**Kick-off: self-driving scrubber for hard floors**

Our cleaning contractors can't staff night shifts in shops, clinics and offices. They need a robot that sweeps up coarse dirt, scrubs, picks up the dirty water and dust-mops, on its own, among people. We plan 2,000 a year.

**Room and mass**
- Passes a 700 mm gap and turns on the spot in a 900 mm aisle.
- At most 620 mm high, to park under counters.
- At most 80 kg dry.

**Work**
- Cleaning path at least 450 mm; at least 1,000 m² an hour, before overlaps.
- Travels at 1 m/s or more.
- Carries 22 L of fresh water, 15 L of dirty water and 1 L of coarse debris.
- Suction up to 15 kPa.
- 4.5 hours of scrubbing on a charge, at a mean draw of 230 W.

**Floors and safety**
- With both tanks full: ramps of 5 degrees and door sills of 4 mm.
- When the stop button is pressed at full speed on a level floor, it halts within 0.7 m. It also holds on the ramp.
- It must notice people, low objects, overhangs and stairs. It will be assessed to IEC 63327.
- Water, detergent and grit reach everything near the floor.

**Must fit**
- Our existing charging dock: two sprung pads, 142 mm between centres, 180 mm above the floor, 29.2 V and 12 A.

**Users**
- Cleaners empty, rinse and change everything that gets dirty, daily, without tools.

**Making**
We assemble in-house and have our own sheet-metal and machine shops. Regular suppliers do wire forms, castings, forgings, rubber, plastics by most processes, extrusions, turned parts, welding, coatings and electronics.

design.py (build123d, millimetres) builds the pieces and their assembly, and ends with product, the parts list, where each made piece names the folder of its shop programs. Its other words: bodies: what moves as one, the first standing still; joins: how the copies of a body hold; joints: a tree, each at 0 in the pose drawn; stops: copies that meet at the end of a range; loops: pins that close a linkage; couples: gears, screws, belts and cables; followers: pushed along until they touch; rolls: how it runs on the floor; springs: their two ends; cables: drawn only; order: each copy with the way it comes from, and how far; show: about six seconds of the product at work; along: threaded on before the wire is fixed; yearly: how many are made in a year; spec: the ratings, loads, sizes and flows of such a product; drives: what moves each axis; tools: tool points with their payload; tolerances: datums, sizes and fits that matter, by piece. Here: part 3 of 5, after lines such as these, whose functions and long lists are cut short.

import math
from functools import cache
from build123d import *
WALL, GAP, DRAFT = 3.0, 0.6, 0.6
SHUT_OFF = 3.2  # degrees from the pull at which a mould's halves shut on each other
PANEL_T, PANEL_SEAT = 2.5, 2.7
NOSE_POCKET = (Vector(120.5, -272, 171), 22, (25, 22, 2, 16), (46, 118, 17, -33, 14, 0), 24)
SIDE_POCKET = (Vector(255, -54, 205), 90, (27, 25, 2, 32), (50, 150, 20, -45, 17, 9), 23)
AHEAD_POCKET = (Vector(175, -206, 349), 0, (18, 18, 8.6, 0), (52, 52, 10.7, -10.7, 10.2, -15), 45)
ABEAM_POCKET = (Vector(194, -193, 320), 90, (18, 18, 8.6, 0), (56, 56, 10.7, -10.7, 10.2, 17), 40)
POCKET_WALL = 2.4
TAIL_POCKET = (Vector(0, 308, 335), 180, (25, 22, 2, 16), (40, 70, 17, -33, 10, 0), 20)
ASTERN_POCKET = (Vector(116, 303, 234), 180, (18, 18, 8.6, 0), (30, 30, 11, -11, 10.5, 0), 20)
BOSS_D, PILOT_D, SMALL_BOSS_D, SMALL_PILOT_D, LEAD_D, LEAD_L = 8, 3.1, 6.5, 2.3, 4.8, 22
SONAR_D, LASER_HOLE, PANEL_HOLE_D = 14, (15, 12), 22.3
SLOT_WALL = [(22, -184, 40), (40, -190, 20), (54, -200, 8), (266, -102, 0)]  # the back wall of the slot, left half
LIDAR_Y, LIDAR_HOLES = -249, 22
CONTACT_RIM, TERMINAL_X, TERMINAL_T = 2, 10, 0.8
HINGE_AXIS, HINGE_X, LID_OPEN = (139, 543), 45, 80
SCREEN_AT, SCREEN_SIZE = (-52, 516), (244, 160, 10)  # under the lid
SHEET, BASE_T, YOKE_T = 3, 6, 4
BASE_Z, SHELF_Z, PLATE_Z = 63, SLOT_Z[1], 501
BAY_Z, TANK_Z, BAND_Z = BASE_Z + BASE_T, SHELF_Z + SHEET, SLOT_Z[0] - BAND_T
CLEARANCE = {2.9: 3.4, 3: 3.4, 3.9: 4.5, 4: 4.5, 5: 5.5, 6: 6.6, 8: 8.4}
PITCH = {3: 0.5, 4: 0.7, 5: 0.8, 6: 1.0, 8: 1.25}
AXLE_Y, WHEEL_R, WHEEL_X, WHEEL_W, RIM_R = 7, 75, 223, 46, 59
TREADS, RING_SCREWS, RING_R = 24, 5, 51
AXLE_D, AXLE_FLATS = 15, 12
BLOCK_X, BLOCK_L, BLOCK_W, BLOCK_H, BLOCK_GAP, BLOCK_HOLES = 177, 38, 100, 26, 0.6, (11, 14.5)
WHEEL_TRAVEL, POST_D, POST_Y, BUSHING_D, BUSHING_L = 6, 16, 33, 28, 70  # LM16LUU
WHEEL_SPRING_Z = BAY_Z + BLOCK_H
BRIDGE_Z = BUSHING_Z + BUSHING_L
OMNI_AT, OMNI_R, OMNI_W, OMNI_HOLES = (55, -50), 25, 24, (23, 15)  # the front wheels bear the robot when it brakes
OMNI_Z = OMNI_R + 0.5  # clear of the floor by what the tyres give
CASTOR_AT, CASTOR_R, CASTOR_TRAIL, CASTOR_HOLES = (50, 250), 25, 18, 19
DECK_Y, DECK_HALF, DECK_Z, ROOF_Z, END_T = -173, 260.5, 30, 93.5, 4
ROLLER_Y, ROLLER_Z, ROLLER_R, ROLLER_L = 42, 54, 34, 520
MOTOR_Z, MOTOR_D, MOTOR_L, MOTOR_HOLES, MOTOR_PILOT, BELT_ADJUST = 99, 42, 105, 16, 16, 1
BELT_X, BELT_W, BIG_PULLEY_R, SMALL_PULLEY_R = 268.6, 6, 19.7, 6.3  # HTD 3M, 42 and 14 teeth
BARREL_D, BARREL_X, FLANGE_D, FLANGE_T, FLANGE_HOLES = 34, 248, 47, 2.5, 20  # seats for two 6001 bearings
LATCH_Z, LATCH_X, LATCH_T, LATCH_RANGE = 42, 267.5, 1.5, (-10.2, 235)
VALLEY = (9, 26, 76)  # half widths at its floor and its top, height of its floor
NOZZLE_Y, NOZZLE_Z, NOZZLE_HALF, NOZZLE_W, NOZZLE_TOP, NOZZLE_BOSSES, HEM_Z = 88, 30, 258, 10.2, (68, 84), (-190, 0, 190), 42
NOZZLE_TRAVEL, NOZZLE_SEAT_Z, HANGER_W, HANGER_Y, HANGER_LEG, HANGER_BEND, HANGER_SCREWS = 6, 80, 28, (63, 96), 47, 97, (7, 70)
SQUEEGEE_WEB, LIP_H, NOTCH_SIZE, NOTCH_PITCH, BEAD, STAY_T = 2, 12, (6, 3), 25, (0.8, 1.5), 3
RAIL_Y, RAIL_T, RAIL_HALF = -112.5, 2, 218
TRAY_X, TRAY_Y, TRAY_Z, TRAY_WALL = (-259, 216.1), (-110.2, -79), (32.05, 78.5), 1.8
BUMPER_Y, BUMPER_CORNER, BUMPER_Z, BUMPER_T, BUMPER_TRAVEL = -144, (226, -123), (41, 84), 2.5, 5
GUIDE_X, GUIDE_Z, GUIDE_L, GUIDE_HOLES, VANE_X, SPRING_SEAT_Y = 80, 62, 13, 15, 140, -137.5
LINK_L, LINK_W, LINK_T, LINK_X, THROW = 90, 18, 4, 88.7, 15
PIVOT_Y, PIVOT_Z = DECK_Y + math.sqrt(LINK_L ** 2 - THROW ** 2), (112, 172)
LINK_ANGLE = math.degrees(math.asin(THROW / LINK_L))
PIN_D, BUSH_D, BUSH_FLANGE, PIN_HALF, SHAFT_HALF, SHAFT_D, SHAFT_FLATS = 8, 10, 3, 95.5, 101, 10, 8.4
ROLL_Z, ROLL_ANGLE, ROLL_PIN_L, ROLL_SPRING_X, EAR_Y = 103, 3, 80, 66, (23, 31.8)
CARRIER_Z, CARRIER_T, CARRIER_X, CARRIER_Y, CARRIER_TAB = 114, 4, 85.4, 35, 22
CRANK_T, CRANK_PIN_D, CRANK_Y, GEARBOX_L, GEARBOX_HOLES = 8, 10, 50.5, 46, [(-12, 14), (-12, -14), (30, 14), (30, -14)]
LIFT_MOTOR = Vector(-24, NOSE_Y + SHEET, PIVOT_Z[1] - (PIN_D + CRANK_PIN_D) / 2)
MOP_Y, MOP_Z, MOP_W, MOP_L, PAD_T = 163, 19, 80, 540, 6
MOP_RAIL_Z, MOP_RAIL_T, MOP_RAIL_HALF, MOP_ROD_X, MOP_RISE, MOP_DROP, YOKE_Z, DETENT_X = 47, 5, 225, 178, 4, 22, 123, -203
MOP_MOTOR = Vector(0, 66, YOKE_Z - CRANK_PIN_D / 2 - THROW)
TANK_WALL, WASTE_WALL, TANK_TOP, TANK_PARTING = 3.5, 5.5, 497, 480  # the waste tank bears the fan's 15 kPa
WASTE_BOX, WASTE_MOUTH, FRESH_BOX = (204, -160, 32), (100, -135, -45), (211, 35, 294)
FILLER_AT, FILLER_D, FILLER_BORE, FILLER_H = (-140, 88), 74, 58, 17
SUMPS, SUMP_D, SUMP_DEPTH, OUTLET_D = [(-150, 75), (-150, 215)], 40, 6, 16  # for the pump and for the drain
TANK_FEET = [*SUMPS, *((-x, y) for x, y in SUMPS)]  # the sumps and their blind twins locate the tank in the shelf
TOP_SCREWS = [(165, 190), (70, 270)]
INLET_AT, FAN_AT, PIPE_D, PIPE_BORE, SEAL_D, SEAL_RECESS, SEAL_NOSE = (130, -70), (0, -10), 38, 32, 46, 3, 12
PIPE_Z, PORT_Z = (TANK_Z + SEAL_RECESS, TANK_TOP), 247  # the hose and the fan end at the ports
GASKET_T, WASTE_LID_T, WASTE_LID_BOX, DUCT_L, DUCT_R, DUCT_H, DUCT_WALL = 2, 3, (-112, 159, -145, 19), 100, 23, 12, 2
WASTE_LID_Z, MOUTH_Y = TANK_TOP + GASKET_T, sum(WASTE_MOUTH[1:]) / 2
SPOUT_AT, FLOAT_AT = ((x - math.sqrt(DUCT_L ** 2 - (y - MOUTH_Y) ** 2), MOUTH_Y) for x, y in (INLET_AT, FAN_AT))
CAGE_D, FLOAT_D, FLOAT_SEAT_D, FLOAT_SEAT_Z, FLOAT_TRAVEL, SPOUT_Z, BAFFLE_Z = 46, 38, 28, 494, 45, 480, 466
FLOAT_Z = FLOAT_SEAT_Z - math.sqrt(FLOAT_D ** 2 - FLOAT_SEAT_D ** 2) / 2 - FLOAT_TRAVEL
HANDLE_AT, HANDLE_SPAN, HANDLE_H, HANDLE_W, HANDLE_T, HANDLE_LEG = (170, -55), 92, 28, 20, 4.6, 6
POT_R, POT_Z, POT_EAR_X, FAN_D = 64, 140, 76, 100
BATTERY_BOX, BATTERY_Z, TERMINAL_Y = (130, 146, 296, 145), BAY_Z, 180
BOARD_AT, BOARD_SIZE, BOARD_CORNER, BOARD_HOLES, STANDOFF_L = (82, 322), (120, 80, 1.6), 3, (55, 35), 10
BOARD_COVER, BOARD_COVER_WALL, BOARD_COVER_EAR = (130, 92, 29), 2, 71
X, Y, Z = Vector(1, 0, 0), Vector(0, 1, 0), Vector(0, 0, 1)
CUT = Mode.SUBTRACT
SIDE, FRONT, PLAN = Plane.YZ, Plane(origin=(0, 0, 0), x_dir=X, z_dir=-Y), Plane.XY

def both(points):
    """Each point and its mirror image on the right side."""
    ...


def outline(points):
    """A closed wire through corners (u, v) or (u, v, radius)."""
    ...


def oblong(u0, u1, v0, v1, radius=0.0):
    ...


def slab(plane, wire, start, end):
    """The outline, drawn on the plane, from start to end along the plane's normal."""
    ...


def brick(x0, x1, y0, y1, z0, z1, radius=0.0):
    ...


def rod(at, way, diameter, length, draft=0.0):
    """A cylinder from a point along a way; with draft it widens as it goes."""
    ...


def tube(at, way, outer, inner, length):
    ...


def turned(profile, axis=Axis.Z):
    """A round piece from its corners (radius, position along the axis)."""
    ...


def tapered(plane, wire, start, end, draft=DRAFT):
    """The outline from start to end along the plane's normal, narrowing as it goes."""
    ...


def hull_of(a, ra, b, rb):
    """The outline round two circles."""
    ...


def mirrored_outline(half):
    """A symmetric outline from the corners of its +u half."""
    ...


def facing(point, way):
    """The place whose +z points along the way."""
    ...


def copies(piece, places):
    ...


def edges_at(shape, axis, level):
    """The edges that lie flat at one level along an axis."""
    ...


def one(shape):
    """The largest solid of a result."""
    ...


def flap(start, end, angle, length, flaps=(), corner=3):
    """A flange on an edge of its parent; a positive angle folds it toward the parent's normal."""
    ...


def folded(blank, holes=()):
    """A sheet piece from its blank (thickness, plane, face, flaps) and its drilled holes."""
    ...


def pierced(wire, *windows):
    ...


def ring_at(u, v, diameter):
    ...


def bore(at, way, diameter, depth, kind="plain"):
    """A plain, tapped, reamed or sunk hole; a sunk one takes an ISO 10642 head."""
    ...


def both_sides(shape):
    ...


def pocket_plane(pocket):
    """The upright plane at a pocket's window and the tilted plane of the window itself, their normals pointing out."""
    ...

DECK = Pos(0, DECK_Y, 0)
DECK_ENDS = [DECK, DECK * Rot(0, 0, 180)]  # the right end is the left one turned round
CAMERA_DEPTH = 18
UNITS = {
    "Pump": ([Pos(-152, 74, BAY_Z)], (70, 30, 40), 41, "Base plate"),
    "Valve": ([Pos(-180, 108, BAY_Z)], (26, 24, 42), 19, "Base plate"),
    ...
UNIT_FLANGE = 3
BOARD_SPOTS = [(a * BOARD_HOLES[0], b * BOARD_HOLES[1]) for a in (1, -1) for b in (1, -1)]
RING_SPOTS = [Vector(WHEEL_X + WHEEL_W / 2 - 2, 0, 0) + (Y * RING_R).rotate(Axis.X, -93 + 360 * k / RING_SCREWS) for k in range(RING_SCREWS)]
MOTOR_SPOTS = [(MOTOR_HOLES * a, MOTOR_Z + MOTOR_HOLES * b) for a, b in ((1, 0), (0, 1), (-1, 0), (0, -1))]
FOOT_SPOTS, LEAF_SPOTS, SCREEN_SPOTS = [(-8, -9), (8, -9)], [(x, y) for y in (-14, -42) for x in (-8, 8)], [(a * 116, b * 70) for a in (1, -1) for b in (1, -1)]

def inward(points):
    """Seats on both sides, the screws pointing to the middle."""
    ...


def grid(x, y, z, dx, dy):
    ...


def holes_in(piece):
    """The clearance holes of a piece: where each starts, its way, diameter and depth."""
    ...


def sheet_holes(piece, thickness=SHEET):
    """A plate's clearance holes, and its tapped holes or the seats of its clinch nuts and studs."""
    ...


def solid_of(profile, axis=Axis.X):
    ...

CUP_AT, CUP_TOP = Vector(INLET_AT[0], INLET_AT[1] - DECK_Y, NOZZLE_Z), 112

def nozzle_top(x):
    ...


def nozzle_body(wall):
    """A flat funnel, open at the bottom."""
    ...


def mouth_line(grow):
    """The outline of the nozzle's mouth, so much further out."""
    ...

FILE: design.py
def seat_cores():
    return [rod((x, NOZZLE_Y, NOZZLE_SEAT_Z - 2), -Z, 4.4, NOZZLE_SEAT_Z - nozzle_top(x) + 2, 1) for x in NOZZLE_BOSSES if nozzle_top(x) < NOZZLE_SEAT_Z - 2]


def cup_bore():
    """Where it opens into the funnel its front leans, for the mould's shut-off."""
    rings = [(CUP_AT + Y * shift + Z * (z - NOZZLE_Z), PIPE_BORE / 2 + grow) for z, shift, grow in ((NOZZLE_Z + 2.5, 1.2, -1.3), (NOZZLE_TOP[1], 0, 0.45), (CUP_TOP + 1, 0, 0.75))]
    bore = Solid.make_loft([Wire.make_circle(radius, Plane(origin=centre, x_dir=Y, z_dir=Z)) for centre, radius in rings], ruled=True)
    return bore.fillet(1.2, edges_at(bore, Z, NOZZLE_Z + 2.5))


def make_nozzle():
    seat = ROOF_Z - NOZZLE_TRAVEL
    with BuildPart() as nozzle:
        add([nozzle_body(0), rod(CUP_AT + Z * (CUP_TOP - NOZZLE_Z), -Z, PIPE_D - 0.4, CUP_TOP - NOZZLE_Z, DRAFT)])
        add(slab(PLAN.shift_origin((0, NOZZLE_Y, 0)), mouth_line(BEAD[0]), NOZZLE_Z, NOZZLE_Z + BEAD[1]))  # the squeegee hooks over this bead
        add([rod((x, NOZZLE_Y, NOZZLE_SEAT_Z), -Z, 8.8, NOZZLE_SEAT_Z - nozzle_top(x) + 1, DRAFT) for x in NOZZLE_BOSSES])  # seats for the springs
        add([rod((x, NOZZLE_Y, seat), -Z, 7.2, seat - NOZZLE_SEAT_Z + 0.5, DRAFT) for x in NOZZLE_BOSSES])
        add([rod((x, NOZZLE_Y, seat), -Z, SMALL_PILOT_D, 7.5) for x in NOZZLE_BOSSES], mode=CUT)
        add([nozzle_body(2), cup_bore(), *seat_cores()], mode=CUT)
    return one(nozzle.part)


def hanger_blank():
    """Its leg stands behind the nozzle and takes the squeegee's drag"""
    half, (front, rear) = HANGER_W / 2, HANGER_Y
    return SHEET, PLAN.offset(ROOF_Z), pierced(outline([(-half, front, 4), (half, front, 4), (half, rear), (-half, rear)])), [flap((-half, rear), (half, rear), -HANGER_BEND, HANGER_LEG)]


def hanger_holes():
    screws = [(Vector(s * HANGER_SCREWS[0], HANGER_SCREWS[1], ROOF_Z + SHEET), -Z, CLEARANCE[4], SHEET) for s in (1, -1)]
    return screws + [(Vector(0, NOZZLE_Y, ROOF_Z + SHEET), -Z, 6.4, SHEET)]


def make_nozzle_hanger():
    return folded(hanger_blank(), hanger_holes())


def make_squeegee():
    """Two lips with closed ends seal the nozzle to the floor; air and water rush in through the notches of the front lip.
    Stays across the throat, between the notches, hold the nozzle's walls apart against the vacuum."""
    (wide, high), last = NOTCH_SIZE, int(NOZZLE_HALF / NOTCH_PITCH)
    notch = outline([(-wide / 2 - 0.2, -LIP_H - 1), (wide / 2 + 0.2, -LIP_H - 1), (wide / 2, high - LIP_H, 1), (-wide / 2, high - LIP_H, 1)])
    groove = tapered(PLAN, mouth_line(-0.1), 5.5, 0, 1) + slab(PLAN, mouth_line(BEAD[0] + 0.05), 0, BEAD[1] + 0.1) - tapered(PLAN, mouth_line(-1.95), 6, -1, -1)
    with BuildPart() as squeegee:
        add([tapered(PLAN, mouth_line(2.2), -SQUEEGEE_WEB, 5, 1), tapered(PLAN, mouth_line(0.5), -SQUEEGEE_WEB, -LIP_H, 2)])
        add([tapered(PLAN, mouth_line(-1.2), -LIP_H, -SQUEEGEE_WEB, 2), tapered(PLAN, mouth_line(-3), 5, -3, 1), groove], mode=CUT)
        add([tapered(PLAN, oblong(x - STAY_T / 2, x + STAY_T / 2, -2.9, 2.9), -SQUEEGEE_WEB, 5, 1) for x in ((k + 0.5) * NOTCH_PITCH for k in range(-last, last))])
        add([slab(FRONT, notch.translate((k * NOTCH_PITCH, 0, 0)), 3, 7) for k in range(-last, last + 1)], mode=CUT)
        add(rod((CUP_AT.X, CUP_AT.Y - NOZZLE_Y, 0), Z, PIPE_D + 1.4, 6) - slab(PLAN, mouth_line(-1), 0, 6), mode=CUT)  # clears the nozzle's cup
    return one(squeegee.part)


def tray_rail_blank():
    low, high = DECK_Z + 2 * RAIL_T, ROOF_Z - WALL - 2 * RAIL_T
    half = RAIL_HALF - RAIL_T
    face = pierced(oblong(-half, half, low, high), *(ring_at(s * GUIDE_X, GUIDE_Z, 10) for s in (1, -1)))
    flaps = [flap((-half + 4, low), (half - 4, low), -90, TRAY_Y[1] - RAIL_Y - 3 * RAIL_T + 0.3, [(-90, 9)]), flap((-half + 4, high), (half - 4, high), -90, 23), flap((half, low + 8), (half, high - 8), -90, 22)]
    return RAIL_T, FRONT.offset(-DECK_Y - RAIL_Y - RAIL_T), face, flaps


def make_tray_rail():
    return folded(tray_rail_blank(), sheet_holes("Tray rail", RAIL_T))


TRAY_GRIP, TRAY_GRIP_Z = 22, 44


def tray_body(wall):
    (x0, x1), (y0, y1), (low, high) = TRAY_X, TRAY_Y, TRAY_Z
    lean = (high - low) * math.tan(math.radians(DRAFT))
    body = tapered(PLAN, oblong(x0 + (TRAY_GRIP + wall if wall else 0) + lean, x1 - wall - lean, y0 + wall + lean, y1 - wall - lean, 3 - wall), low + wall, high + wall, -DRAFT)
    floor = body.faces().sort_by(Axis.Z)[0].edges()
    return body.fillet(1, floor) if wall else body.chamfer(1.6, None, floor)


def tray_grip():
    """The finger hole through the loop at the tray's right end."""
    return tapered(FRONT, oblong(TRAY_X[0] + 3.2, TRAY_X[0] + TRAY_GRIP, TRAY_GRIP_Z + 2, TRAY_Z[1] - 2, 2), -TRAY_Y[0] + 14, -TRAY_Y[1] - 1, DRAFT)


def tray_step():
    """The room under the loop."""
    return slab(FRONT, outline([(TRAY_X[0] - 5, 20), (TRAY_X[0] + TRAY_GRIP + 0.6, 20), (TRAY_X[0] + TRAY_GRIP, TRAY_GRIP_Z), (TRAY_X[0] - 5, TRAY_GRIP_Z)]), 0, 200)


def make_debris_tray():
    with BuildPart() as tray:
        add(tray_body(0))
        add([tray_body(TRAY_WALL), tray_grip(), tray_step()], mode=CUT)
    return one(tray.part)


def bumper_body(wall):
    (x, y), (low, high) = BUMPER_CORNER, BUMPER_Z
    corners = [(x - wall / 2, y + wall), (x + 9 - wall, y + 15 + wall / 3), (x + 10 - wall, y + 60)]
    front = Edge.make_three_point_arc((-corners[0][0], corners[0][1]), (0, BUMPER_Y + wall), corners[0])
    plan = Wire([front, *Wire.make_polygon([*corners, *((-u, v) for u, v in corners[::-1])], close=False).edges()])
    side = outline([(BUMPER_Y - 5, low + wall + 0.4), (-50, low + wall - 0.7), (-50, high - wall + 0.7), (BUMPER_Y - 5, high - wall - 0.4)])
    body = slab(PLAN, plan, 0, 120) & slab(SIDE, side, -300, 300)
    return body.fillet(3.2 - wall, [e for e in body.edges() if e.center().Y < y + 12 and e.bounding_box().size.Z < 2])


def bumper_outline():
    """The bumper stops short of the rail by its travel; on the left it wraps round the rail's end."""
    rear = RAIL_Y - BUMPER_TRAVEL - 0.5
    return slab(PLAN, outline([(-300, -200), (300, -200), (300, -91), (RAIL_HALF + 6, -91), (RAIL_HALF + 5, rear), (-300, rear)]), 0, 120)


GUIDE_BOSS_Y = RAIL_Y - GUIDE_L - BUMPER_TRAVEL


def lead_notches():
    return both_sides(tapered(FRONT, oblong(VANE_X - 3, VANE_X + 3, GUIDE_Z, 100), 9 - RAIL_Y, -RAIL_Y, -SHUT_OFF))  # for the sensors' leads


def make_bumper():
    seats = both([(GUIDE_X, GUIDE_BOSS_Y, GUIDE_Z)])
    inside = bumper_body(BUMPER_T / 2)
    with BuildPart() as bumper:
        add(bumper_body(0) & bumper_outline())
        add(bumper_body(BUMPER_T), mode=CUT)
        add([rod(p, -Y, SMALL_BOSS_D, 14, DRAFT) & inside for p in seats] + [rod((p.X, SPRING_SEAT_Y, p.Z), -Y, 12, 8, 2) & inside for p in seats])
        add([rod(p, -Y, SMALL_PILOT_D, 8.5) for p in seats], mode=CUT)
        add(lead_notches(), mode=CUT)
        add([vane & inside for vane in both_sides(tapered(FRONT, oblong(VANE_X - 0.7, VANE_X + 0.7, GUIDE_Z - 4, GUIDE_Z + 4), -RAIL_Y + 10, 145, -DRAFT))])  # for the light barriers
    return one(bumper.part)


def make_bumper_guide():
    """Stands on the rail; the guide sleeve's head moves inside it."""
    with BuildPart() as guide:
        add(tapered(PLAN, oblong(-GUIDE_HOLES - 4.5, GUIDE_HOLES + 4.5, -4.5, 4.5, 4), 0, 4, 1))
        add(rod((0, 0, GUIDE_L), -Z, 14.4, GUIDE_L, 1))
        add([rod((0, 0, GUIDE_L - 4), -Z, 9.8, GUIDE_L, 1), rod((0, 0, 0), Z, 6.2, GUIDE_L), *(rod((s * GUIDE_HOLES, 0, 0), Z, CLEARANCE[3], 4) for s in (1, -1))], mode=CUT)
    return guide.part


SLEEVE_BORE = 3.1
GUIDE_SLEEVE = [(2.7, 0), (3, 0.3), (3, BUMPER_TRAVEL + 4), (4.5, BUMPER_TRAVEL + 4), (4.5, BUMPER_TRAVEL + 5)]


def make_guide_sleeve():
    with BuildPart() as sleeve:
        add(solid_of(GUIDE_SLEEVE, Axis.Z))
        add(rod((0, 0, 0), Z, SLEEVE_BORE, GUIDE_SLEEVE[-1][1]), mode=CUT)
    return sleeve.part


BUMPER_SPRING = dict(wire=0.7, outer=10, active_coils=4, free_length=18, fitted_length=RAIL_Y - GUIDE_L - SPRING_SEAT_Y)
ROLL_SPRING = dict(wire=1.2, outer=14, active_coils=9, free_length=48, fitted_length=CARRIER_Z - VALLEY[2])
NOZZLE_SPRING = dict(wire=0.6, outer=8.8, active_coils=4, free_length=21, fitted_length=ROOF_Z - NOZZLE_SEAT_Z)
WHEEL_SPRING = dict(wire=3, outer=35, active_coils=5, free_length=73, fitted_length=BRIDGE_Z - WHEEL_SPRING_Z)


def coil(spring):
    return tube((0, 0, 0), Z, spring["outer"], spring["outer"] - 2 * spring["wire"], spring["fitted_length"])


def make_bumper_spring():
    return coil(BUMPER_SPRING)


def make_roll_spring():
    return coil(ROLL_SPRING)


def make_nozzle_spring():
    return coil(NOZZLE_SPRING)


def make_wheel_spring():
    return coil(WHEEL_SPRING)


# ---------------------------------------------------------------- deck lift
def carrier_blank():
    turn = 2 * CARRIER_T
    half, wide, rise = CARRIER_X - turn, CARRIER_Y - CARRIER_T, PIVOT_Z[1] + THROW + 10 - CARRIER_Z - turn
    tab = CARRIER_TAB
    flaps = [*(flap((-tab, s * wide), (tab, s * wide), -90, 14.5, corner=12) for s in (1, -1)), *(flap((s * half, -tab), (s * half, tab), 90, rise, corner=12) for s in (1, -1))]
    return CARRIER_T, PLAN.offset(CARRIER_Z), pierced(oblong(-half, half, -wide, wide, 5)), flaps


def carrier_holes():
    cross = [(Vector(s * CARRIER_X, 0, z + THROW), X * -s, PIN_D + 0.05, CARRIER_T, "reamed") for z in PIVOT_Z for s in (1, -1)]
    return cross + [(Vector(0, s * (CARRIER_Y + CARRIER_T), ROLL_Z), Y * -s, PIN_D - 0.05, CARRIER_T, "reamed") for s in (1, -1)]


def make_carrier():
    return folded(carrier_blank(), carrier_holes())


def link_blank():
    return LINK_T, SIDE.offset(-LINK_T / 2), pierced(oblong(-LINK_L - LINK_W / 2, LINK_W / 2, -LINK_W / 2, LINK_W / 2, LINK_W / 2)), []


def link_holes():
    return [(Vector(LINK_T / 2, 0, 0), -X, PIN_D, LINK_T, "reamed"), (Vector(LINK_T / 2, -LINK_L, 0), -X, BUSH_D, LINK_T, "reamed")]


def link_seat():
    """The broached hole with two flats, which is pressed onto the shaft."""
    r, flat = SHAFT_D / 2 - 0.03, SHAFT_FLATS / 2 - 0.03
    y = math.sqrt(r * r - flat * flat)
    return Wire([Edge.make_three_point_arc((y, -flat), (r, 0), (y, flat)), Edge.make_line((y, flat), (-y, flat)),
                 Edge.make_three_point_arc((-y, flat), (-r, 0), (-y, -flat)), Edge.make_line((-y, -flat), (y, -flat))])


def make_link():
    with BuildPart() as link:
        add(folded(link_blank(), link_holes()))
        add(slab(SIDE, link_seat(), -LINK_T, LINK_T), mode=CUT)
    return link.part


def two_ended(half):
    return [(r, -x) for r, x in half[::-1]] + half


LINK_SHAFT = two_ended([(SHAFT_D / 2, LINK_X + LINK_T), (PIN_D / 2, LINK_X + LINK_T), (PIN_D / 2, SHAFT_HALF - 0.6), (PIN_D / 2 - 0.6, SHAFT_HALF)])
CLIP_X, CLIP_GROOVE, CLIP_D = LINK_X + LINK_T + 0.2, 0.75, 6  # DIN 6799
CROSS_PIN = two_ended([(PIN_D / 2, CLIP_X), (CLIP_D / 2, CLIP_X), (CLIP_D / 2, CLIP_X + CLIP_GROOVE), (PIN_D / 2, CLIP_X + CLIP_GROOVE), (PIN_D / 2, PIN_HALF - 0.5), (PIN_D / 2 - 0.5, PIN_HALF)])


def make_link_shaft():
    """Its flats clock the two links to each other."""
    with BuildPart() as shaft:
        add(solid_of(LINK_SHAFT))
        add([brick(s * LINK_X, s * SHAFT_HALF, -SHAFT_D, SHAFT_D, z, z + 2) for s in (1, -1) for z in (SHAFT_FLATS / 2, -SHAFT_FLATS / 2 - 2)], mode=CUT)
    return shaft.part


def make_cross_pin():
    return solid_of(CROSS_PIN)


def make_pivot_bush():
    bore_r, body_r = PIN_D / 2 + 0.08, BUSH_D / 2 + 0.04
    return turned([(bore_r, -BUSH_FLANGE), (7, -BUSH_FLANGE), (7, 0), (body_r, 0), (body_r, LINK_T - 0.4), (body_r - 0.2, LINK_T), (bore_r, LINK_T)])


KEY_D, KEY_L = 3, 18  # the pin through crank and shaft


def crank_blank():
    return CRANK_T, FRONT.offset(-CRANK_T), pierced(hull_of((0, 0), 10, (0, THROW), 9.5)), []


def crank_holes():
    return [(Vector(0, 0, 0), Y, 8.03, CRANK_T, "reamed"), (Vector(0, 0, THROW), Y, CRANK_PIN_D - 0.05, CRANK_T, "reamed"), (Vector(10, CRANK_T / 2, 0), -X, KEY_D - 0.03, 20, "reamed")]


def make_crank():
    return folded(crank_blank(), crank_holes())


# ---------------------------------------------------------------- mop
def symmetric(half):
    return half + [(-y, z) for y, z in half[::-1]]


MOP_PLATE_Z, MOP_CARRIER_HALF = MOP_Z + PAD_T, MOP_L / 2 - 6
MOP_CARRIER = symmetric([(30, MOP_PLATE_Z), (30, MOP_PLATE_Z + 2.5), (6, MOP_PLATE_Z + 2.5), (6, 33), (11, 33), (11, 35.5), (3.6, 35.5), (3.6, MOP_PLATE_Z + 2.5)])
MOP_RAIL = symmetric([(14.5, MOP_RAIL_Z), (14.5, 30), (6.3, 30), (6.3, 32.95), (11.5, 32.95), (11.5, 35.9), (8, 35.9), (8, 38.4), (11.5, 38.4), (11.5, MOP_RAIL_Z - MOP_RAIL_T)])
MOP_ROD_D = 9.4  # loose in its bushes of 10, so that the mop tilts 1.8 degrees with the floor and doesn't jam
MOP_ROD = [(MOP_ROD_D / 2 - 0.5, MOP_RAIL_Z), (MOP_ROD_D / 2, MOP_RAIL_Z + 0.5), (MOP_ROD_D / 2, BAY_Z + 2 + MOP_DROP), (7, BAY_Z + 2 + MOP_DROP), (7, YOKE_Z - 0.5), (6.5, YOKE_Z)]


def extruded(corners, half, holes):
    with BuildPart() as section:
        with BuildSketch(SIDE):
            Polygon(*corners, align=None)
        extrude(amount=half, both=True)
        add([bore(*hole) for hole in holes], mode=CUT)
    return section.part


def mop_carrier_holes():
    return [(Vector(DETENT_X, 0, MOP_PLATE_Z), Z, 2.5, 2.6, "plain")]


def mop_rail_holes():
    return [(Vector(x, 0, MOP_RAIL_Z), -Z, d, MOP_RAIL_T, kind) for x, d, kind in ((MOP_ROD_X, CLEARANCE[5], "plain"), (-MOP_ROD_X, CLEARANCE[5], "plain"), (DETENT_X, 5, "tapped"))]


def make_mop_carrier():
    return extruded(MOP_CARRIER, MOP_CARRIER_HALF, mop_carrier_holes())


def make_mop_rail():
    return extruded(MOP_RAIL, MOP_RAIL_HALF, mop_rail_holes())


def make_mop_rod():
    with BuildPart() as guide:
        add(solid_of(MOP_ROD, Axis.Z))
        add([rod((0, 0, MOP_RAIL_Z), Z, 5, 11), rod((0, 0, YOKE_Z), -Z, 5, 11)], mode=CUT)
    return guide.part


def yoke_blank():
    front, rear = BATTERY_BOX[1] - 19, BATTERY_BOX[1] - 3
    edge = mirrored_outline([(MOP_ROD_X + 11, front, 12), (MOP_ROD_X + 11, MOP_Y + 11, 10), (MOP_ROD_X - 11, MOP_Y + 11, 10), (MOP_ROD_X - 11, rear, 12)])
    return YOKE_T, PLAN.offset(YOKE_Z), pierced(edge), []


def make_yoke():
    return folded(yoke_blank(), holes_in("Yoke"))


def mop_bracket_blank():
    foot = BAY_Z + 2 * SHEET
    return SHEET, FRONT.offset(-MOP_MOTOR.Y), pierced(outline([(-36, foot), (54, foot), (40, MOP_MOTOR.Z + 23, 6), (-22, MOP_MOTOR.Z + 23, 6)])), [flap((-36, foot), (54, foot), 90, 19)]


def make_mop_bracket():
    return folded(mop_bracket_blank(), holes_in("Mop bracket"))


# ---------------------------------------------------------------- tanks and air
def tank_body(half, wall):
    """A tank from the left half of its outline (x, y, radius), drafted down and up from its parting."""
    plan = mirrored_outline(half).offset_2d(-wall) if wall else mirrored_outline(half)
    body = tapered(PLAN, plan, TANK_PARTING, TANK_Z + wall, DRAFT) + tapered(PLAN, plan, TANK_PARTING, TANK_TOP - wall, DRAFT)
    faces = body.faces().sort_by(Axis.Z)
    return body.fillet(10 - wall, [*faces[0].edges(), *faces[-1].edges()])


@cache
def waste_body(wall):
    half, front, rear = WASTE_BOX
    recesses = [rod((*at, TANK_Z + SEAL_RECESS + wall), -Z, SEAL_D + 12 + wall, SEAL_RECESS + 1, 45) for at in (INLET_AT, FAN_AT)]  # for the port seals' flanges
    return tank_body([(half, front, 65), (half, rear, 20)], wall).cut(*recesses)


def mouth_corners(grow):
    half, front, rear = WASTE_MOUTH
    return [(s * (half + grow), y, 20 + grow) for s, y in ((-1, front - grow), (1, front - grow), (1, rear + grow), (-1, rear + grow))]


def waste_mouth(grow=0.0):
    return outline(mouth_corners(grow))


@cache
def make_waste_tank():
    """15 litres to the brim. Both standpipes run right through it and end above the water, under the lid's ducts."""
    with BuildPart() as tank:
        add(waste_body(0))
        add(waste_body(WASTE_WALL), mode=CUT)
        add([slab(PLAN, waste_mouth(), TANK_TOP - 8, TANK_TOP + 1), *(rod((*at, TANK_Z), Z, PIPE_D, TANK_TOP) for at in (INLET_AT, FAN_AT))], mode=CUT)
    return one(tank.part)


def handle_line():
    """A strap on two feet, which are hot-plate welded to the tank."""
    half, bend = HANDLE_SPAN / 2, 8
    outside = [(half + HANDLE_LEG, 0), (half + HANDLE_LEG, HANDLE_H, bend + HANDLE_T)]
    inside = [(half, HANDLE_H - HANDLE_T, bend), (half, 0)]
    return outline([*inside, *outside, *((-u, *rest) for u, *rest in [*inside, *outside][::-1])])


def make_tank_handle():
    with BuildPart() as handle:
        add(both_sides(tapered(SIDE, handle_line(), 0, HANDLE_W / 2)))
    return handle.part


@cache
def fresh_body(wall):
    half, front, rear = FRESH_BOX
    neck = rod((*FILLER_AT, TANK_TOP + FILLER_H - wall), -Z, FILLER_D - 1 - 2 * wall, FILLER_H + 6, 1.5)
    sumps = [rod((*at, TANK_Z - SUMP_DEPTH + wall), Z, SUMP_D - 2 - 2 * wall, SUMP_DEPTH + 1, 10) for at in TANK_FEET]
    dimples = [rod((p.X, p.Y, TANK_TOP - 4 - wall), Z, 16 + wall, 5, 45) for p in both(TOP_SCREWS)]  # under the top panel's screws
    body = (tank_body([(half, front, 20), (half, rear, 105), (38, rear, 16), (34, rear - 44, 14)], wall) + [neck, *sumps]).cut(*dimples)
    roots = [Vector(*FILLER_AT, TANK_TOP - wall), *(Vector(*at, TANK_Z + wall) for at in TANK_FEET)]
    return body.fillet(1.5 + wall, [e for e in body.edges().filter_by(GeomType.CIRCLE) if any((e.arc_center - root).length < 0.01 for root in roots)])


@cache
def make_fresh_tank():
    """22 litres; the groove in its back clears the stop button and the main switch."""
    with BuildPart() as tank:
        add(fresh_body(0))
        add(fresh_body(TANK_WALL), mode=CUT)
        add([rod((*FILLER_AT, TANK_TOP + FILLER_H - 8), Z, FILLER_BORE, 9), *(rod((*at, TANK_Z - SUMP_DEPTH - 1), Z, OUTLET_D, 8) for at in SUMPS)], mode=CUT)
    return one(tank.part)


def make_filler_cap():
    """A vented plug that is pushed into the neck."""
    rim, r = FILLER_D / 2, FILLER_BORE / 2
    return turned([(0.8, 0.5), (0.8, 2.5), (rim, 2.5), (rim, 0), (r + 0.6, 0), (r + 0.5, -5), (r - 0.6, -8), (r - 2.2, -8), (r - 2.4, 0.5)])


def lid_corners(inset=0.0):
    x0, x1, y0, y1 = WASTE_LID_BOX
    return [(x, y, 30 - inset) for x, y in ((x0 + inset, y0 + inset), (x1 - inset, y0 + inset), (x1 - inset, y1 - inset), (x0 + inset, y1 - inset))]


def duct_line(radius):
    return hull_of((0, 0), radius, (DUCT_L, 0), radius)


# from the inlet pipe to the spout, and from the fan's pipe to the float's seat
DUCTS = [Plane(origin=(*a, WASTE_LID_Z + WASTE_LID_T), x_dir=Vector(*b) - Vector(*a), z_dir=Z).location for a, b in ((INLET_AT, SPOUT_AT), (FAN_AT, FLOAT_AT))]
COLLAR_H, CATCH_HOLE = 15, 4


def cage_catches():
    """The float's cage clicks into two holes in the collar."""
    return [(Vector(*FLOAT_AT, WASTE_LID_Z - COLLAR_H + 4) + Y * s * (CAGE_D / 2 + 3), Y * -s, CATCH_HOLE, 4) for s in (1, -1)]


def waste_lid_moulding():
    """The vacuum holds it on. Dirty water falls from its spout on one side of a baffle; the air leaves on the other, past the float."""
    low, top = WASTE_LID_Z, WASTE_LID_Z + WASTE_LID_T
    baffle, (_, front, rear) = (SPOUT_AT[0] + FLOAT_AT[0]) / 2, WASTE_MOUTH
    with BuildPart() as lid:
        add(slab(PLAN, outline(lid_corners()), low, top))
        add(tapered(PLAN, waste_mouth(-1.5), low, low - 8, 1) - tapered(PLAN, waste_mouth(-3.8), low, low - 9, -1))  # the skirt that locates it
        add(tapered(PLAN, oblong(baffle - 1.1, baffle + 1.1, front + 6, rear - 6), low, BAFFLE_Z, DRAFT))
        add([rod((*SPOUT_AT, SPOUT_Z), Z, PIPE_BORE + 4, low - SPOUT_Z, DRAFT), rod((*FLOAT_AT, low - COLLAR_H), Z, CAGE_D + 4, COLLAR_H, DRAFT)])
        add([place * (slab(PLAN, duct_line(DUCT_R - DUCT_WALL - 0.2), 0, 1) - slab(PLAN, duct_line(DUCT_R - DUCT_WALL - 1.4), 0, 1)) for place in DUCTS])  # they locate the duct caps
        add(tapered(PLAN, oblong(baffle - 30, baffle + 30, front + 2, front + 4.2), top, top + DUCT_H, 1))  # grip
        add([rod((*at, top), -Z, PIPE_BORE, top - SPOUT_Z if at == SPOUT_AT else WASTE_LID_T, DRAFT) for at in (INLET_AT, FAN_AT, SPOUT_AT, FLOAT_AT)], mode=CUT)
        add(rod((*FLOAT_AT, low), -Z, CAGE_D - 0.2, COLLAR_H, DRAFT), mode=CUT)
    return one(lid.part)


def make_waste_lid():
    with BuildPart() as lid:
        add(waste_lid_moulding())
        add([bore(*hole) for hole in cage_catches()], mode=CUT)
    return lid.part


def duct_body(wall):
    body = tapered(PLAN, duct_line(DUCT_R - wall), -wall, DUCT_H - wall, 1)
    return body.fillet(4 - wall, body.faces().sort_by(Axis.Z)[-1].edges())


def make_duct_cap():
    with BuildPart() as duct:
        add(duct_body(0))
        add(duct_body(DUCT_WALL), mode=CUT)
    return duct.part


def gasket_corners():
    return lid_corners(1), mouth_corners(0.5)


def make_lid_gasket():
    with BuildPart() as gasket:
        with BuildSketch(PLAN.offset(TANK_TOP)):
            add(pierced(*(outline(corners) for corners in gasket_corners()), *(ring_at(*at, PIPE_BORE + 1) for at in (INLET_AT, FAN_AT))))
        extrude(amount=GASKET_T)
    return gasket.part


def make_standpipe():
    return tube((0, 0, PIPE_Z[0]), Z, PIPE_D, PIPE_BORE, PIPE_Z[1] - PIPE_Z[0])


def make_port_seal():
    """A grommet in the shelf; a standpipe plugs onto its nose from above, the hose or the fan into it from below."""
    r, out, top, nose = PIPE_D / 2 - 0.5, SEAL_D / 2 + 0.4, SHEET + SEAL_RECESS - 0.5, PIPE_BORE / 2 + 0.75
    return turned([(r, -20), (out - 0.9, -20), (out - 0.7, -5), (out + 0.5, -1.4), (out + 0.5, -0.2), (out, -0.2), (out, SHEET), (28, SHEET), (28, top), (nose, top),
                   (nose - 0.1, top + SEAL_NOSE - 4), (nose - 1.6, top + SEAL_NOSE), (nose - 3.2, top + SEAL_NOSE), (nose - 3, top - 1), (r, -1)])


def make_silencer():
    high = SHELF_Z - POT_Z
    with BuildPart() as pot:
        add(rod((0, 0, 0), Z, 2 * POT_R, high, DRAFT))
        add(slab(PLAN, hull_of((-POT_EAR_X, 0), 8, (POT_EAR_X, 0), 8), high - 3.5, high))
        add(rod((0, 0, 2.5), Z, 2 * POT_R - 5, high, DRAFT), mode=CUT)
        fillet(edges_at(pot, Z, 2.5), 1.3)
        fillet(edges_at(pot, Z, 0), 3.8)
        with BuildSketch():
            with PolarLocations(36, 10):
                Circle(8)
        extrude(amount=2.5, mode=CUT)  # exhaust
        add([rod((s * POT_EAR_X, 0, high - 4), Z, CLEARANCE[4], 5) for s in (1, -1)], mode=CUT)
    return pot.part


FOAM_D, FOAM_H = (2 * POT_R - 5.2, FAN_D - 4), 86


def make_silencer_foam():
    return tube((0, 0, 0), Z, *FOAM_D, FOAM_H)


def board_cover_body(wall):
    long, wide, high = BOARD_COVER
    body = tapered(PLAN, oblong(-long / 2 + wall, long / 2 - wall, -wide / 2 + wall, wide / 2 - wall, 5 - wall), -wall, high - wall, 1)
    return body.fillet(4 - wall, body.faces().sort_by(Axis.Z)[-1].edges())


def board_cover_ways():
    """The cables enter from below and low on the sides; the top is shut against spilt water."""
    long, wide, _ = BOARD_COVER
    below = slab(FRONT, mirrored_outline([(long / 2 - 9, -1), (long / 2 - 10, 23, 4)]), wide / 2 - 5, wide / 2 + 1)
    return [below, *both_sides(slab(SIDE, outline([(-31, -1), (-9, -1), (-10, 22, 4), (-30, 22, 4)]), long / 2 - 5, long / 2 + 1))]


def make_board_cover():
    with BuildPart() as cover:
        add([board_cover_body(0), slab(PLAN, hull_of((-BOARD_COVER_EAR, 0), 7, (BOARD_COVER_EAR, 0), 7), 0, BOARD_COVER_WALL)])
        add([board_cover_body(BOARD_COVER_WALL), *board_cover_ways(), *(rod(p, Z, CLEARANCE[4], BOARD_COVER_WALL) for p in both([(BOARD_COVER_EAR, 0, 0)]))], mode=CUT)
    return one(cover.part)


# ---------------------------------------------------------------- bought units
HUB_X = (WHEEL_X - WHEEL_W / 2, WHEEL_X + WHEEL_W / 2)

def tapped(spots, way, diameter, depth):
    """A bought unit's tapped holes."""
    return [{"male": False, "d": diameter, "pitch": PITCH[diameter], "from": list(Vector(p)), "to": list(Vector(p) + way * depth)} for p in spots]


def thread_holes(threads):
    return [rod(t["from"], Vector(*t["to"]) - Vector(*t["from"]), t["d"], math.dist(t["from"], t["to"])) for t in threads]


def male(diameter, pitch, start, end):
    return [{"male": True, "d": diameter, "pitch": pitch, "from": list(start), "to": list(end)}]


RING_THREADS = tapped(RING_SPOTS, -X, 3, 8)
MOTOR_THREADS = tapped([(DECK_HALF, y, z - MOTOR_Z) for y, z in MOTOR_SPOTS], -X, 4, 9)
GEARBOX_THREADS = tapped([(x, 0, z) for x, z in GEARBOX_HOLES], Y, 4, 8)
CAMERA_THREADS = tapped(both([(22, 0, 0)]), Z, 3, 5)
FOOT_THREADS = tapped([(x, y, PLATE_Z + SHEET - HINGE_AXIS[1]) for x, y in FOOT_SPOTS], Z, 4, 7)
POST_THREADS = tapped([(0, 0, 0)], Z, 8, 16) + tapped([(0, 0, BRIDGE_Z - BAY_Z)], -Z, 8, 16)


def make_wheel_stator():
    start = BLOCK_X - BLOCK_L / 2 - 2
    with BuildPart() as stator:
        add(solid_of([(AXLE_D / 2, start), (AXLE_D / 2, HUB_X[0] + 4.1), (44, HUB_X[0] + 4.1), (44, HUB_X[1] - 14.1)]))
        add([brick(start, BLOCK_X + BLOCK_L / 2, -10, 10, z, z + 3) for z in (AXLE_FLATS / 2, -AXLE_FLATS / 2 - 3)], mode=CUT)
    return stator.part


def make_wheel_hub():
    inner, outer = HUB_X
    with BuildPart() as hub:
        add(turned([(AXLE_D / 2 + 0.03, inner), (RIM_R, inner), (RIM_R, outer - 2), (RING_R - 7, outer - 2), (RING_R - 8, outer - 11), (0, outer - 11), (0, outer - 14),
                    (44.5, outer - 14), (44.5, inner + 4), (AXLE_D / 2 + 0.03, inner + 4)], Axis.X))
        add(thread_holes(RING_THREADS), mode=CUT)
    return hub.part


def make_tyre():
    inner, outer = HUB_X
    with BuildPart() as tyre:
        add(turned([(RIM_R, inner), (WHEEL_R - 3, inner), (WHEEL_R, inner + 3), (WHEEL_R, outer - 3), (WHEEL_R - 3, outer), (RIM_R, outer)], Axis.X))
        with BuildSketch(SIDE.offset(inner)):
            with PolarLocations(WHEEL_R, TREADS, 180 / TREADS):
                Rectangle(5, 3.5)
        extrude(amount=WHEEL_W, mode=CUT)
    return tyre.part


def make_wheel_post():
    with BuildPart() as post:
        add(make_dowel(POST_D, BRIDGE_Z - BAY_Z, 0.5))
        add(thread_holes(POST_THREADS), mode=CUT)
    return post.part


def make_linear_bushing():
    inner, outer = POST_D / 2 + 0.02, BUSHING_D / 2 + 0.01
    return turned([(inner, 0), (outer - 0.5, 0), (outer, 0.5), (outer, BUSHING_L), (inner, BUSHING_L)])


def make_omni_bracket():
    low, (dx, dy), side = BASE_Z - SHEET, OMNI_HOLES, OMNI_W / 2 + 0.3
    cheek = mirrored_outline([(16, low), (8, OMNI_Z - 7, 6)])
    with BuildPart() as bracket:
        add([brick(-dx - 7, dx + 7, -dy - 7, dy + 7, low, BASE_Z, 5), *(slab(SIDE, cheek, x, x + SHEET) for x in (side, -side - SHEET)), rod((-side - SHEET, 0, OMNI_Z), X, 6, 2 * (side + SHEET))])
        add([rod(p, Z, CLEARANCE[5], SHEET) for p in grid(0, 0, low, dx, dy)], mode=CUT)
    return bracket.part


def make_omni_wheel():
    half = OMNI_W / 2
    with BuildPart() as wheel:
        add(turned(two_ended([(OMNI_R - 6, 0.5), (OMNI_R, 3.5), (OMNI_R, half - 3), (OMNI_R - 6, half), (3.03, half)]), Axis.X))
        for start, turn in ((0.5, 22.5), (-half, 67.5)):
            with BuildSketch(SIDE.offset(start)):
                with PolarLocations(OMNI_R, 4, turn):
                    Rectangle(10, 5)
            extrude(amount=half - 0.5, mode=CUT)
    return wheel.part


def make_castor_plate():
    low = BASE_Z - SHEET
    with BuildPart() as plate:
        add([brick(-25, 25, -25, 25, low, BASE_Z, 5), solid_of([(5, low - 8), (5, low - 3), (16, low - 3), (16, low)], Axis.Z)])
        add([rod(p, Z, CLEARANCE[5], SHEET) for p in grid(0, 0, low, CASTOR_HOLES, CASTOR_HOLES)], mode=CUT)
    return plate.part


def make_castor_fork():
    top = BASE_Z - SHEET - 3.05
    cheek = outline([(-16, top), (16, top), (CASTOR_TRAIL + 8, CASTOR_R - 7, 6), (CASTOR_TRAIL - 7, CASTOR_R - 7, 6)])
    with BuildPart() as fork:
        add([rod((0, 0, top), -Z, 34, 4.95), *(slab(SIDE, cheek, x, x + 2.5) for x in (10.2, -12.7)), rod((-12.7, CASTOR_TRAIL, CASTOR_R), X, 6, 25.4)])
        add(rod((0, 0, top), -Z, 10.06, 7), mode=CUT)
    return fork.part


def make_castor_wheel():
    return turned([(3.03, -10), (CASTOR_R - 3, -10), (CASTOR_R, -7), (CASTOR_R, 7), (CASTOR_R - 3, 10), (3.03, 10)], Axis.X)


def make_ring(outer, inner, width):
    return tube((0, 0, 0), Z, outer, inner, width)


def make_roller_motor():
    start = DECK_HALF - MOTOR_L
    with BuildPart() as case:
        add(solid_of([(MOTOR_D / 2 - 2, start), (MOTOR_D / 2, start + 2), (MOTOR_D / 2, DECK_HALF), (MOTOR_PILOT / 2, DECK_HALF), (MOTOR_PILOT / 2, DECK_HALF + 2)]))
        add([rod((DECK_HALF - 30, 0, 0), X, 6.06, 33), *thread_holes(MOTOR_THREADS)], mode=CUT)
    return case.part


def pulley_flat():
    return brick(BELT_X - 2, BELT_X + BELT_W + 2, -4, 4, 2.5, 4)


def make_motor_shaft():
    return rod((DECK_HALF - 29.95, 0, 0), X, 6, BELT_X + BELT_W + 1 - DECK_HALF + 29.95) - pulley_flat()


def pulley(radius, teeth, start, flanged):
    """An HTD 3M pulley, without its bore."""
    with BuildPart() as wheel:
        with BuildSketch(SIDE.offset(BELT_X - 0.2)):
            Circle(radius)
            with PolarLocations(radius - 0.35, teeth):
                Circle(0.9, mode=CUT)
        extrude(amount=BELT_W + 0.4)
        add([rod((start, 0, 0), X, min(16, 2 * radius - 3), BELT_X - start), *(rod((x, 0, 0), X, 2 * radius + 4, 0.8) for x in (BELT_X - 1, BELT_X + BELT_W + 0.2) if flanged)])
    return wheel.part


def make_big_pulley():
    return pulley(BIG_PULLEY_R, 42, BARREL_X + 18, False) - rod((BARREL_X, 0, 0), X, 10, 40)


def make_small_pulley():
    return pulley(SMALL_PULLEY_R, 14, BELT_X - 2, True) - (rod((BARREL_X, 0, 0), X, 6.04, 40) - pulley_flat())


def make_belt():
    outer, inner = (hull_of((ROLLER_Y, ROLLER_Z), BIG_PULLEY_R + t, (0, MOTOR_Z), SMALL_PULLEY_R + t) for t in (1.3, 0.02))
    return slab(SIDE, outer, BELT_X, BELT_X + BELT_W) - slab(SIDE, inner, BELT_X, BELT_X + BELT_W)


SHOULDER_L = 6  # spacer, latch, and an O-ring squeezed by a quarter


def make_shoulder_screw():
    with BuildPart() as screw:
        add(solid_of([(1.6, -END_T), (2, 0.4 - END_T), (2, 0), (2.5, 0), (2.5, SHOULDER_L), (4.5, SHOULDER_L), (4.5, SHOULDER_L + 1.6), (3.6, SHOULDER_L + 2.5)], Axis.Z))
        with BuildSketch(PLAN.offset(SHOULDER_L + 2.5)):
            RegularPolygon(1.45, 6)
        extrude(amount=-1.8, mode=CUT)
    return screw.part


def make_nipple():
    return turned([(1.25, -2.4), (1.98, -2.4), (1.98, 0), (3.5, 0), (3.5, 7), (2.5, 7), (2.5, 12), (3.2, 12), (2.4, 17), (1.25, 17)])


def make_bumper_sensor():
    with BuildPart() as barrier:
        add([brick(-14.5, 14.5, -3.2, 3.2, 0, 4, 3), brick(-6, 6, -3.2, 3.2, 0, 9)])
        add([brick(-1.5, 1.5, -4, 4, 4.4, 10), *(rod((x, 0, 0), Z, CLEARANCE[3], 4) for x in (11, -11))], mode=CUT)
    return barrier.part


def make_lift_motor():
    with BuildPart() as case:
        add([slab(FRONT, oblong(-20, 38, -20, 20, 6), -GEARBOX_L, 0), rod((38, GEARBOX_L / 2, 0), X, 31, 57), rod((0, GEARBOX_L, 0), Y, 16, 4)])
        add([rod((0, 20, 0), Y, 8.06, 31), *thread_holes(GEARBOX_THREADS)], mode=CUT)
    return case.part


def make_lift_shaft():
    return rod((0, 20.05, 0), Y, 8, CRANK_Y + CRANK_T - 20.05) - rod((-5, CRANK_Y + CRANK_T / 2, 0), X, KEY_D + 0.04, 10)


def make_dowel(diameter, length, edge=None):
    r, edge = diameter / 2, edge or diameter / 10
    return solid_of([(r - edge, 0), (r, edge), (r, length - edge), (r - edge, length)], Axis.Z)


def make_o_ring():
    with BuildPart() as o_ring:
        Torus(3.5, 1)
    return o_ring.part


def make_grommet(hole):
    r = hole / 2
    return turned([(r - 2, -2), (r - 0.2, -2), (r + 0.8, -0.2), (r + 0.25, -0.2), (r + 0.25, SHEET), (r + 2.5, SHEET), (r + 2.5, SHEET + 1.5), (r - 2, SHEET + 1.5)])


def make_clip():
    return tube((0, 0, 0), Z, 12, CLIP_D, 0.7) - slab(PLAN, outline([(0, -2.6), (7, -3), (7, 3), (0, 2.6)]), 0, 1)


def make_mop_bush():
    low = MOP_RAIL_Z + MOP_RISE
    return turned([(5.02, low), (6.6, low), (7.02, low + 1), (7.02, BAY_Z), (9, BAY_Z), (9, BAY_Z + 2), (5.02, BAY_Z + 2)])


def make_mop_pad():
    """Its front edge turns up."""
    front = -MOP_W / 2
    with BuildPart() as pad:
        extrude(SIDE * Face(outline([(front, MOP_Z, 4), (-front, MOP_Z), (-front, MOP_PLATE_Z), (front + 3, MOP_PLATE_Z), (front - 3.5, MOP_Z + 16), (front - 8.5, MOP_Z + 12.5)])), MOP_L / 2, X, both=True)
    return pad.part


def make_plunger():
    ball = MOP_PLATE_Z + 3.35
    with BuildPart() as plunger:
        add([rod((0, 0, ball + 0.3), Z, 5, MOP_RAIL_Z - ball - 0.3), Solid.make_sphere(1.5, PLAN.offset(ball))])
        add(brick(-3, 3, -0.4, 0.4, MOP_RAIL_Z - 1.2, MOP_RAIL_Z), mode=CUT)
    return plunger.part


def make_battery():
    half, front, rear, high = BATTERY_BOX
    case = brick(-half, half, front, rear, BATTERY_Z, BATTERY_Z + high, 8)
    return case.fillet(4, case.faces().sort_by(Axis.Z)[-1].edges()) + brick(-20, 20, TERMINAL_Y - 10, TERMINAL_Y + 10, BATTERY_Z + high, BATTERY_Z + high + 20, 3)


FAN_Z = (POT_Z + 2.5, 196, SHELF_Z - 20.1, PORT_Z)  # its foot, the impeller housing's floor and roof, its neck


def make_fan():
    foot, floor, roof, neck = FAN_Z
    with BuildPart() as fan:
        add(turned([(0, foot), (26, foot), (26, floor), (FAN_D / 2, floor), (FAN_D / 2, roof - 8), (PIPE_D / 2 + 4, roof), (PIPE_D / 2, roof), (PIPE_D / 2, neck), (PIPE_BORE / 2, neck),
                    (PIPE_BORE / 2, roof - 3), (FAN_D / 2 - 2, roof - 10), (FAN_D / 2 - 2, floor + 3), (4.03, floor + 3), (4.03, foot + 10), (0, foot + 10)]))
        with BuildSketch(PLAN.offset(floor)):
            with PolarLocations(38, 10):
                Circle(8)
        extrude(amount=3, mode=CUT)
    return fan.part


def make_impeller():
    foot, floor, roof, _ = FAN_Z
    with BuildPart() as impeller:
        add(solid_of([(4, foot + 10.05), (4, floor + 10), (41, floor + 10), (41, floor + 12)], Axis.Z))
        with BuildSketch(PLAN.offset(floor + 12)):
            with PolarLocations(27, 9):
                Rectangle(26, 1.2, rotation=35)
        extrude(amount=14)
    return impeller.part


def make_float_cage():
    """It hangs under the lid, its seat facing down; its foam sock is not drawn"""
    r, floor = CAGE_D / 2, FLOAT_Z - FLOAT_D / 2
    with BuildPart() as cage:
        add(turned([(0, floor - 2), (r, floor - 2), (r, WASTE_LID_Z), (FLOAT_SEAT_D / 2, WASTE_LID_Z), (FLOAT_SEAT_D / 2, FLOAT_SEAT_Z), (FLOAT_D / 2 + 0.5, FLOAT_SEAT_Z), (FLOAT_D / 2 + 0.5, floor), (0, floor)]))
        with BuildSketch(PLAN.offset(floor + 3)):
            with PolarLocations(r, 6):
                Rectangle(14, 14)
        extrude(amount=WASTE_LID_Z - COLLAR_H - floor - 3, mode=CUT)
        add([rod((0, way.Y * -(r + 0.7), at.Z), way, CATCH_HOLE - 2.4, 1, 45) for at, way, *_ in cage_catches()])
    return cage.part


def make_float_ball():
    with BuildPart() as ball:
        Sphere(FLOAT_D / 2)
    return ball.part


def make_tank_outlet():
    with BuildPart() as outlet:
        add(turned([(2.2, -18), (3, -18), (3.6, -13), (3, -13), (3, -2), (11, -2), (11, 0), (8.7, 0), (8.7, TANK_WALL + 0.3), (9.3, TANK_WALL + 0.3), (7.5, TANK_WALL + 4), (7.5, 28), (0, 28), (0, 26), (2.2, 26)]))
        add([rod((-9, 0, z), X, 3, 18) for z in (8, 14, 20)], mode=CUT)
    return outlet.part


def make_unit(name):
    """A unit on its flange; drivers and computer have cooling fins and rows of plain sockets all round."""
    _, (length, width, height), half, _ = UNITS[name]
    with BuildPart() as unit:
        add(brick(-half - 5, half + 5, -width / 2, width / 2, 0, UNIT_FLANGE, 3))
        add(brick(-length / 2, length / 2, -width / 2, width / 2, 0, height, 4))
        if length > 100:
            add([brick(-length / 2, length / 2, y - 1.5, y + 1.5, height - 5, height) for y in range(6 - width // 2, width // 2 - 5, 6)], mode=CUT)
            add([brick(x - 8, x + 8, s * (width / 2 - 5), s * width / 2, 6, 15) for x in (-33, -11, 11, 33) for s in (1, -1)], mode=CUT)
            add([brick(s * (length / 2 - 5), s * length / 2, y - 8, y + 8, 6, 15) for y in (-16, 16) for s in (1, -1)], mode=CUT)
        add([rod(p, Z, CLEARANCE[4], UNIT_FLANGE) for p in both([(half, 0, 0)])], mode=CUT)
    return unit.part


def units(name):
    return copies(make_unit(name), UNITS[name][0])


def make_power_board():
    with BuildPart() as board:
        with BuildSketch():
            RectangleRounded(*BOARD_SIZE[:2], BOARD_CORNER)
            with Locations(*BOARD_SPOTS):
                Circle(1.6, mode=CUT)
        extrude(amount=BOARD_SIZE[2])
    return board.part


def make_camera():
    return slab(PLAN, oblong(-45, 45, -12, 12, 10), 0, CAMERA_DEPTH).cut(*thread_holes(CAMERA_THREADS))


def make_lidar():
    with BuildPart() as base:
        add([brick(-26, 26, -26, 26, 0, 2, 4), solid_of([(25, 0), (25, 21), (24, 22)], Axis.Z)])
        add([rod((0, 0, 6), Z, 8.06, 17), *(rod(p, Z, CLEARANCE[3], 2) for p in grid(0, 0, 0, LIDAR_HOLES, LIDAR_HOLES))], mode=CUT)
    return base.part


def make_lidar_head():
    return solid_of([(4, 6.05), (4, 22.3), (23, 22.3), (22.5, 33), (21, 34.5)], Axis.Z) - slab(FRONT, oblong(-8, 8, 25, 31, 2), 20, 25)


def make_speaker():
    return brick(-28, 28, -9, 9, 0, 32, 3) - slab(FRONT, oblong(-24, 24, 4, 28, 11), 7, 9)


def make_line_laser():
    """Its tapered pilot centres and clocks it in the opening."""
    wide, high = (size / 2 - 0.1 for size in LASER_HOLE)
    with BuildPart() as laser:
        add([brick(-10, 10, -8.5, 8.5, -14, 0, 2), tapered(PLAN, oblong(-wide, wide, -high, high, 1.6), 0, 1.5, 35)])
        add(rod((0, 0, 0.5), Z, 8, 1), mode=CUT)
    return laser.part


def make_sonar():
    """Its collar stops against the back of the shell."""
    r, back = SONAR_D / 2 - 0.05, -POCKET_WALL - 0.1
    return solid_of([(r - 0.55, 0), (r, -0.6), (r, back), (r + 1.3, back), (r + 1.3, back - 1.5), (r, back - 1.5), (r, -13)], Axis.Z)


def make_ring_terminal():
    with BuildPart() as lug:
        add([slab(PLAN, hull_of((0, 0), 4, (-8, 0), 2), -TERMINAL_T, 0), rod((-7, 0, -2.5), -X, 5, 7)])
        add([rod((0, 0, 0), -Z, 4.3, TERMINAL_T), rod((-7, 0, -2.5), -X, 3.2, 7)], mode=CUT)
    return lug.part


def make_drain_cock():
    with BuildPart() as cock:
        add([solid_of([(3, -32), (3, -18), (11, -18), (11, 0), (14, 0), (14, 3), (6, 3), (6, 14)], Axis.Z), brick(-2, 2, 0, 13, 5, 11, 1)])
        add(rod((0, 0, -32), Z, 4.4, 46), mode=CUT)
    return cock.part


def make_stop_button():
    return solid_of([(11, -42), (11, 0), (15, 0), (15, 6), (9, 6), (9, 11), (19, 11), (19, 15), (15, 18)], Axis.Z)


def make_main_switch():
    return solid_of([(11, -42), (11, 0), (15, 0), (15, 3)], Axis.Z) + brick(-3, 3, -12, 12, 3, 9, 2)


def make_panel_nut():
    with BuildPart() as nut:
        with BuildSketch():
            RegularPolygon(15, 6)
            Circle(11, mode=CUT)
        extrude(amount=4)
    return nut.part


def make_buffer():
    return solid_of([(4.2, -3), (5, 0)], Axis.Z)


def make_hinge_foot():
    low = PLATE_Z + SHEET - HINGE_AXIS[1]
    with BuildPart() as foot:
        add([brick(-14, 14, -14, 0, low, low + 8), brick(-14, 14, -4, 0, low, -2), rod((-14, 0, 0), X, 8, 28)])
        add([tube((-6, 0, 0), X, 8.3, 4, 12), brick(-6, 6, -5, -2.5, -4.1, 0), *thread_holes(FOOT_THREADS)], mode=CUT)
    return foot.part


def make_hinge_leaf():
    lug = brick(-5.9, 5.9, 0, 7, 0, 3).rotate(Axis.X, LID_OPEN - 90)  # meets the foot when the lid is open
    with BuildPart() as leaf:
        add([brick(-14, 14, -48, -5, -4, -1), brick(-5.9, 5.9, -6, -2.5, -3.9, -1), rod((-5.9, 0, 0), X, 8, 11.8), lug])
        add([rod((-7, 0, 0), X, 4, 14), *(rod((x, y, -4), Z, CLEARANCE[3], 3) for x, y in LEAF_SPOTS)], mode=CUT)
    return leaf.part


def make_screen():
    wide, deep, thick = SCREEN_SIZE
    with BuildPart() as screen:
        add([brick(-wide / 2, wide / 2, -deep / 2, deep / 2, thick - 3, thick, 5), brick(-111, 111, -71, 71, 0, thick, 2)])
        add([rod((*spot, 0), Z, CLEARANCE[3], thick) for spot in SCREEN_SPOTS], mode=CUT)
    return screen.part


# ---------------------------------------------------------------- places
HERE = Location()
MOP_AT, GEARMOTORS = Pos(0, MOP_Y, 0), [Pos(LIFT_MOTOR), Pos(MOP_MOTOR)]
CASTORS, OMNIS = ([Pos(p) for p in both([at])] for at in (CASTOR_AT, OMNI_AT))
HANGERS = [DECK * Pos(x, 0, 0) for x in NOZZLE_BOSSES]
DRIVEN = [end * Pos(0, ROLLER_Y, ROLLER_Z) for end in DECK_ENDS]  # the rear roller, driven from the left, then the front one
IDLING = [end * Pos(0, -ROLLER_Y, ROLLER_Z) for end in DECK_ENDS[::-1]]
MOTORS = [end * Pos(0, 0, MOTOR_Z) for end in DECK_ENDS]
LATCHES = [end * Pos(0, 0, LATCH_Z) for end in DECK_ENDS]
LINKS = [Pos(s * (LINK_X + LINK_T / 2), PIVOT_Y, z) * Rot(-LINK_ANGLE, 0, 0) for z in PIVOT_Z for s in (1, -1)]
HINGES = [Pos(p) for p in both([(HINGE_X, *HINGE_AXIS)])]
PORTS = [Pos(*at, 0) for at in (INLET_AT, FAN_AT)]
SLOT_TURN = math.degrees(math.atan2(SLOT_WALL[3][1] - SLOT_WALL[2][1], SLOT_WALL[3][0] - SLOT_WALL[2][0]))


def outward(points):
    """Places on both sides whose +z points away from the middle."""
    return [facing(p, -way) for p, way in inward(points)]


def pocket_places(pocket, back=Vector(), sides=(1, -1)):
    """On a pocket's floor, or so far behind it; +z points out."""
    plane = pocket_plane(pocket)[1]
    at = plane.origin - back
    return [Plane(origin=(s * at.X, at.Y, at.Z), x_dir=(plane.x_dir.X, s * plane.x_dir.Y, 0), z_dir=(s * plane.z_dir.X, plane.z_dir.Y, plane.z_dir.Z)).location for s in sides]


def laser_places(behind):
    """On the floor (0) or behind it (1), where the opening comes out along the mould's pull."""
    rows = ((NOSE_POCKET, POCKET_WALL, -Y, (1, -1)), (SIDE_POCKET, PANEL_T, X, (1, -1)), (TAIL_POCKET, POCKET_WALL, Y, [1]))
    return [place for pocket, wall, pull, sides in rows for place in pocket_places(pocket, pull * (behind * wall / pull.dot(pocket_plane(pocket)[1].z_dir)), sides)]


def on_rail(x, y):
    """Places on the front of the tray rail; +z points ahead."""
    return [DECK * Plane(origin=p, x_dir=X, z_dir=-Y).location for p in both([(x, y, GUIDE_Z)])]


def on_x(place, x):
    return place * facing((x, 0, 0), X)


SONARS = [place for pocket in (AHEAD_POCKET, ABEAM_POCKET, ASTERN_POCKET) for place in pocket_places(pocket)]
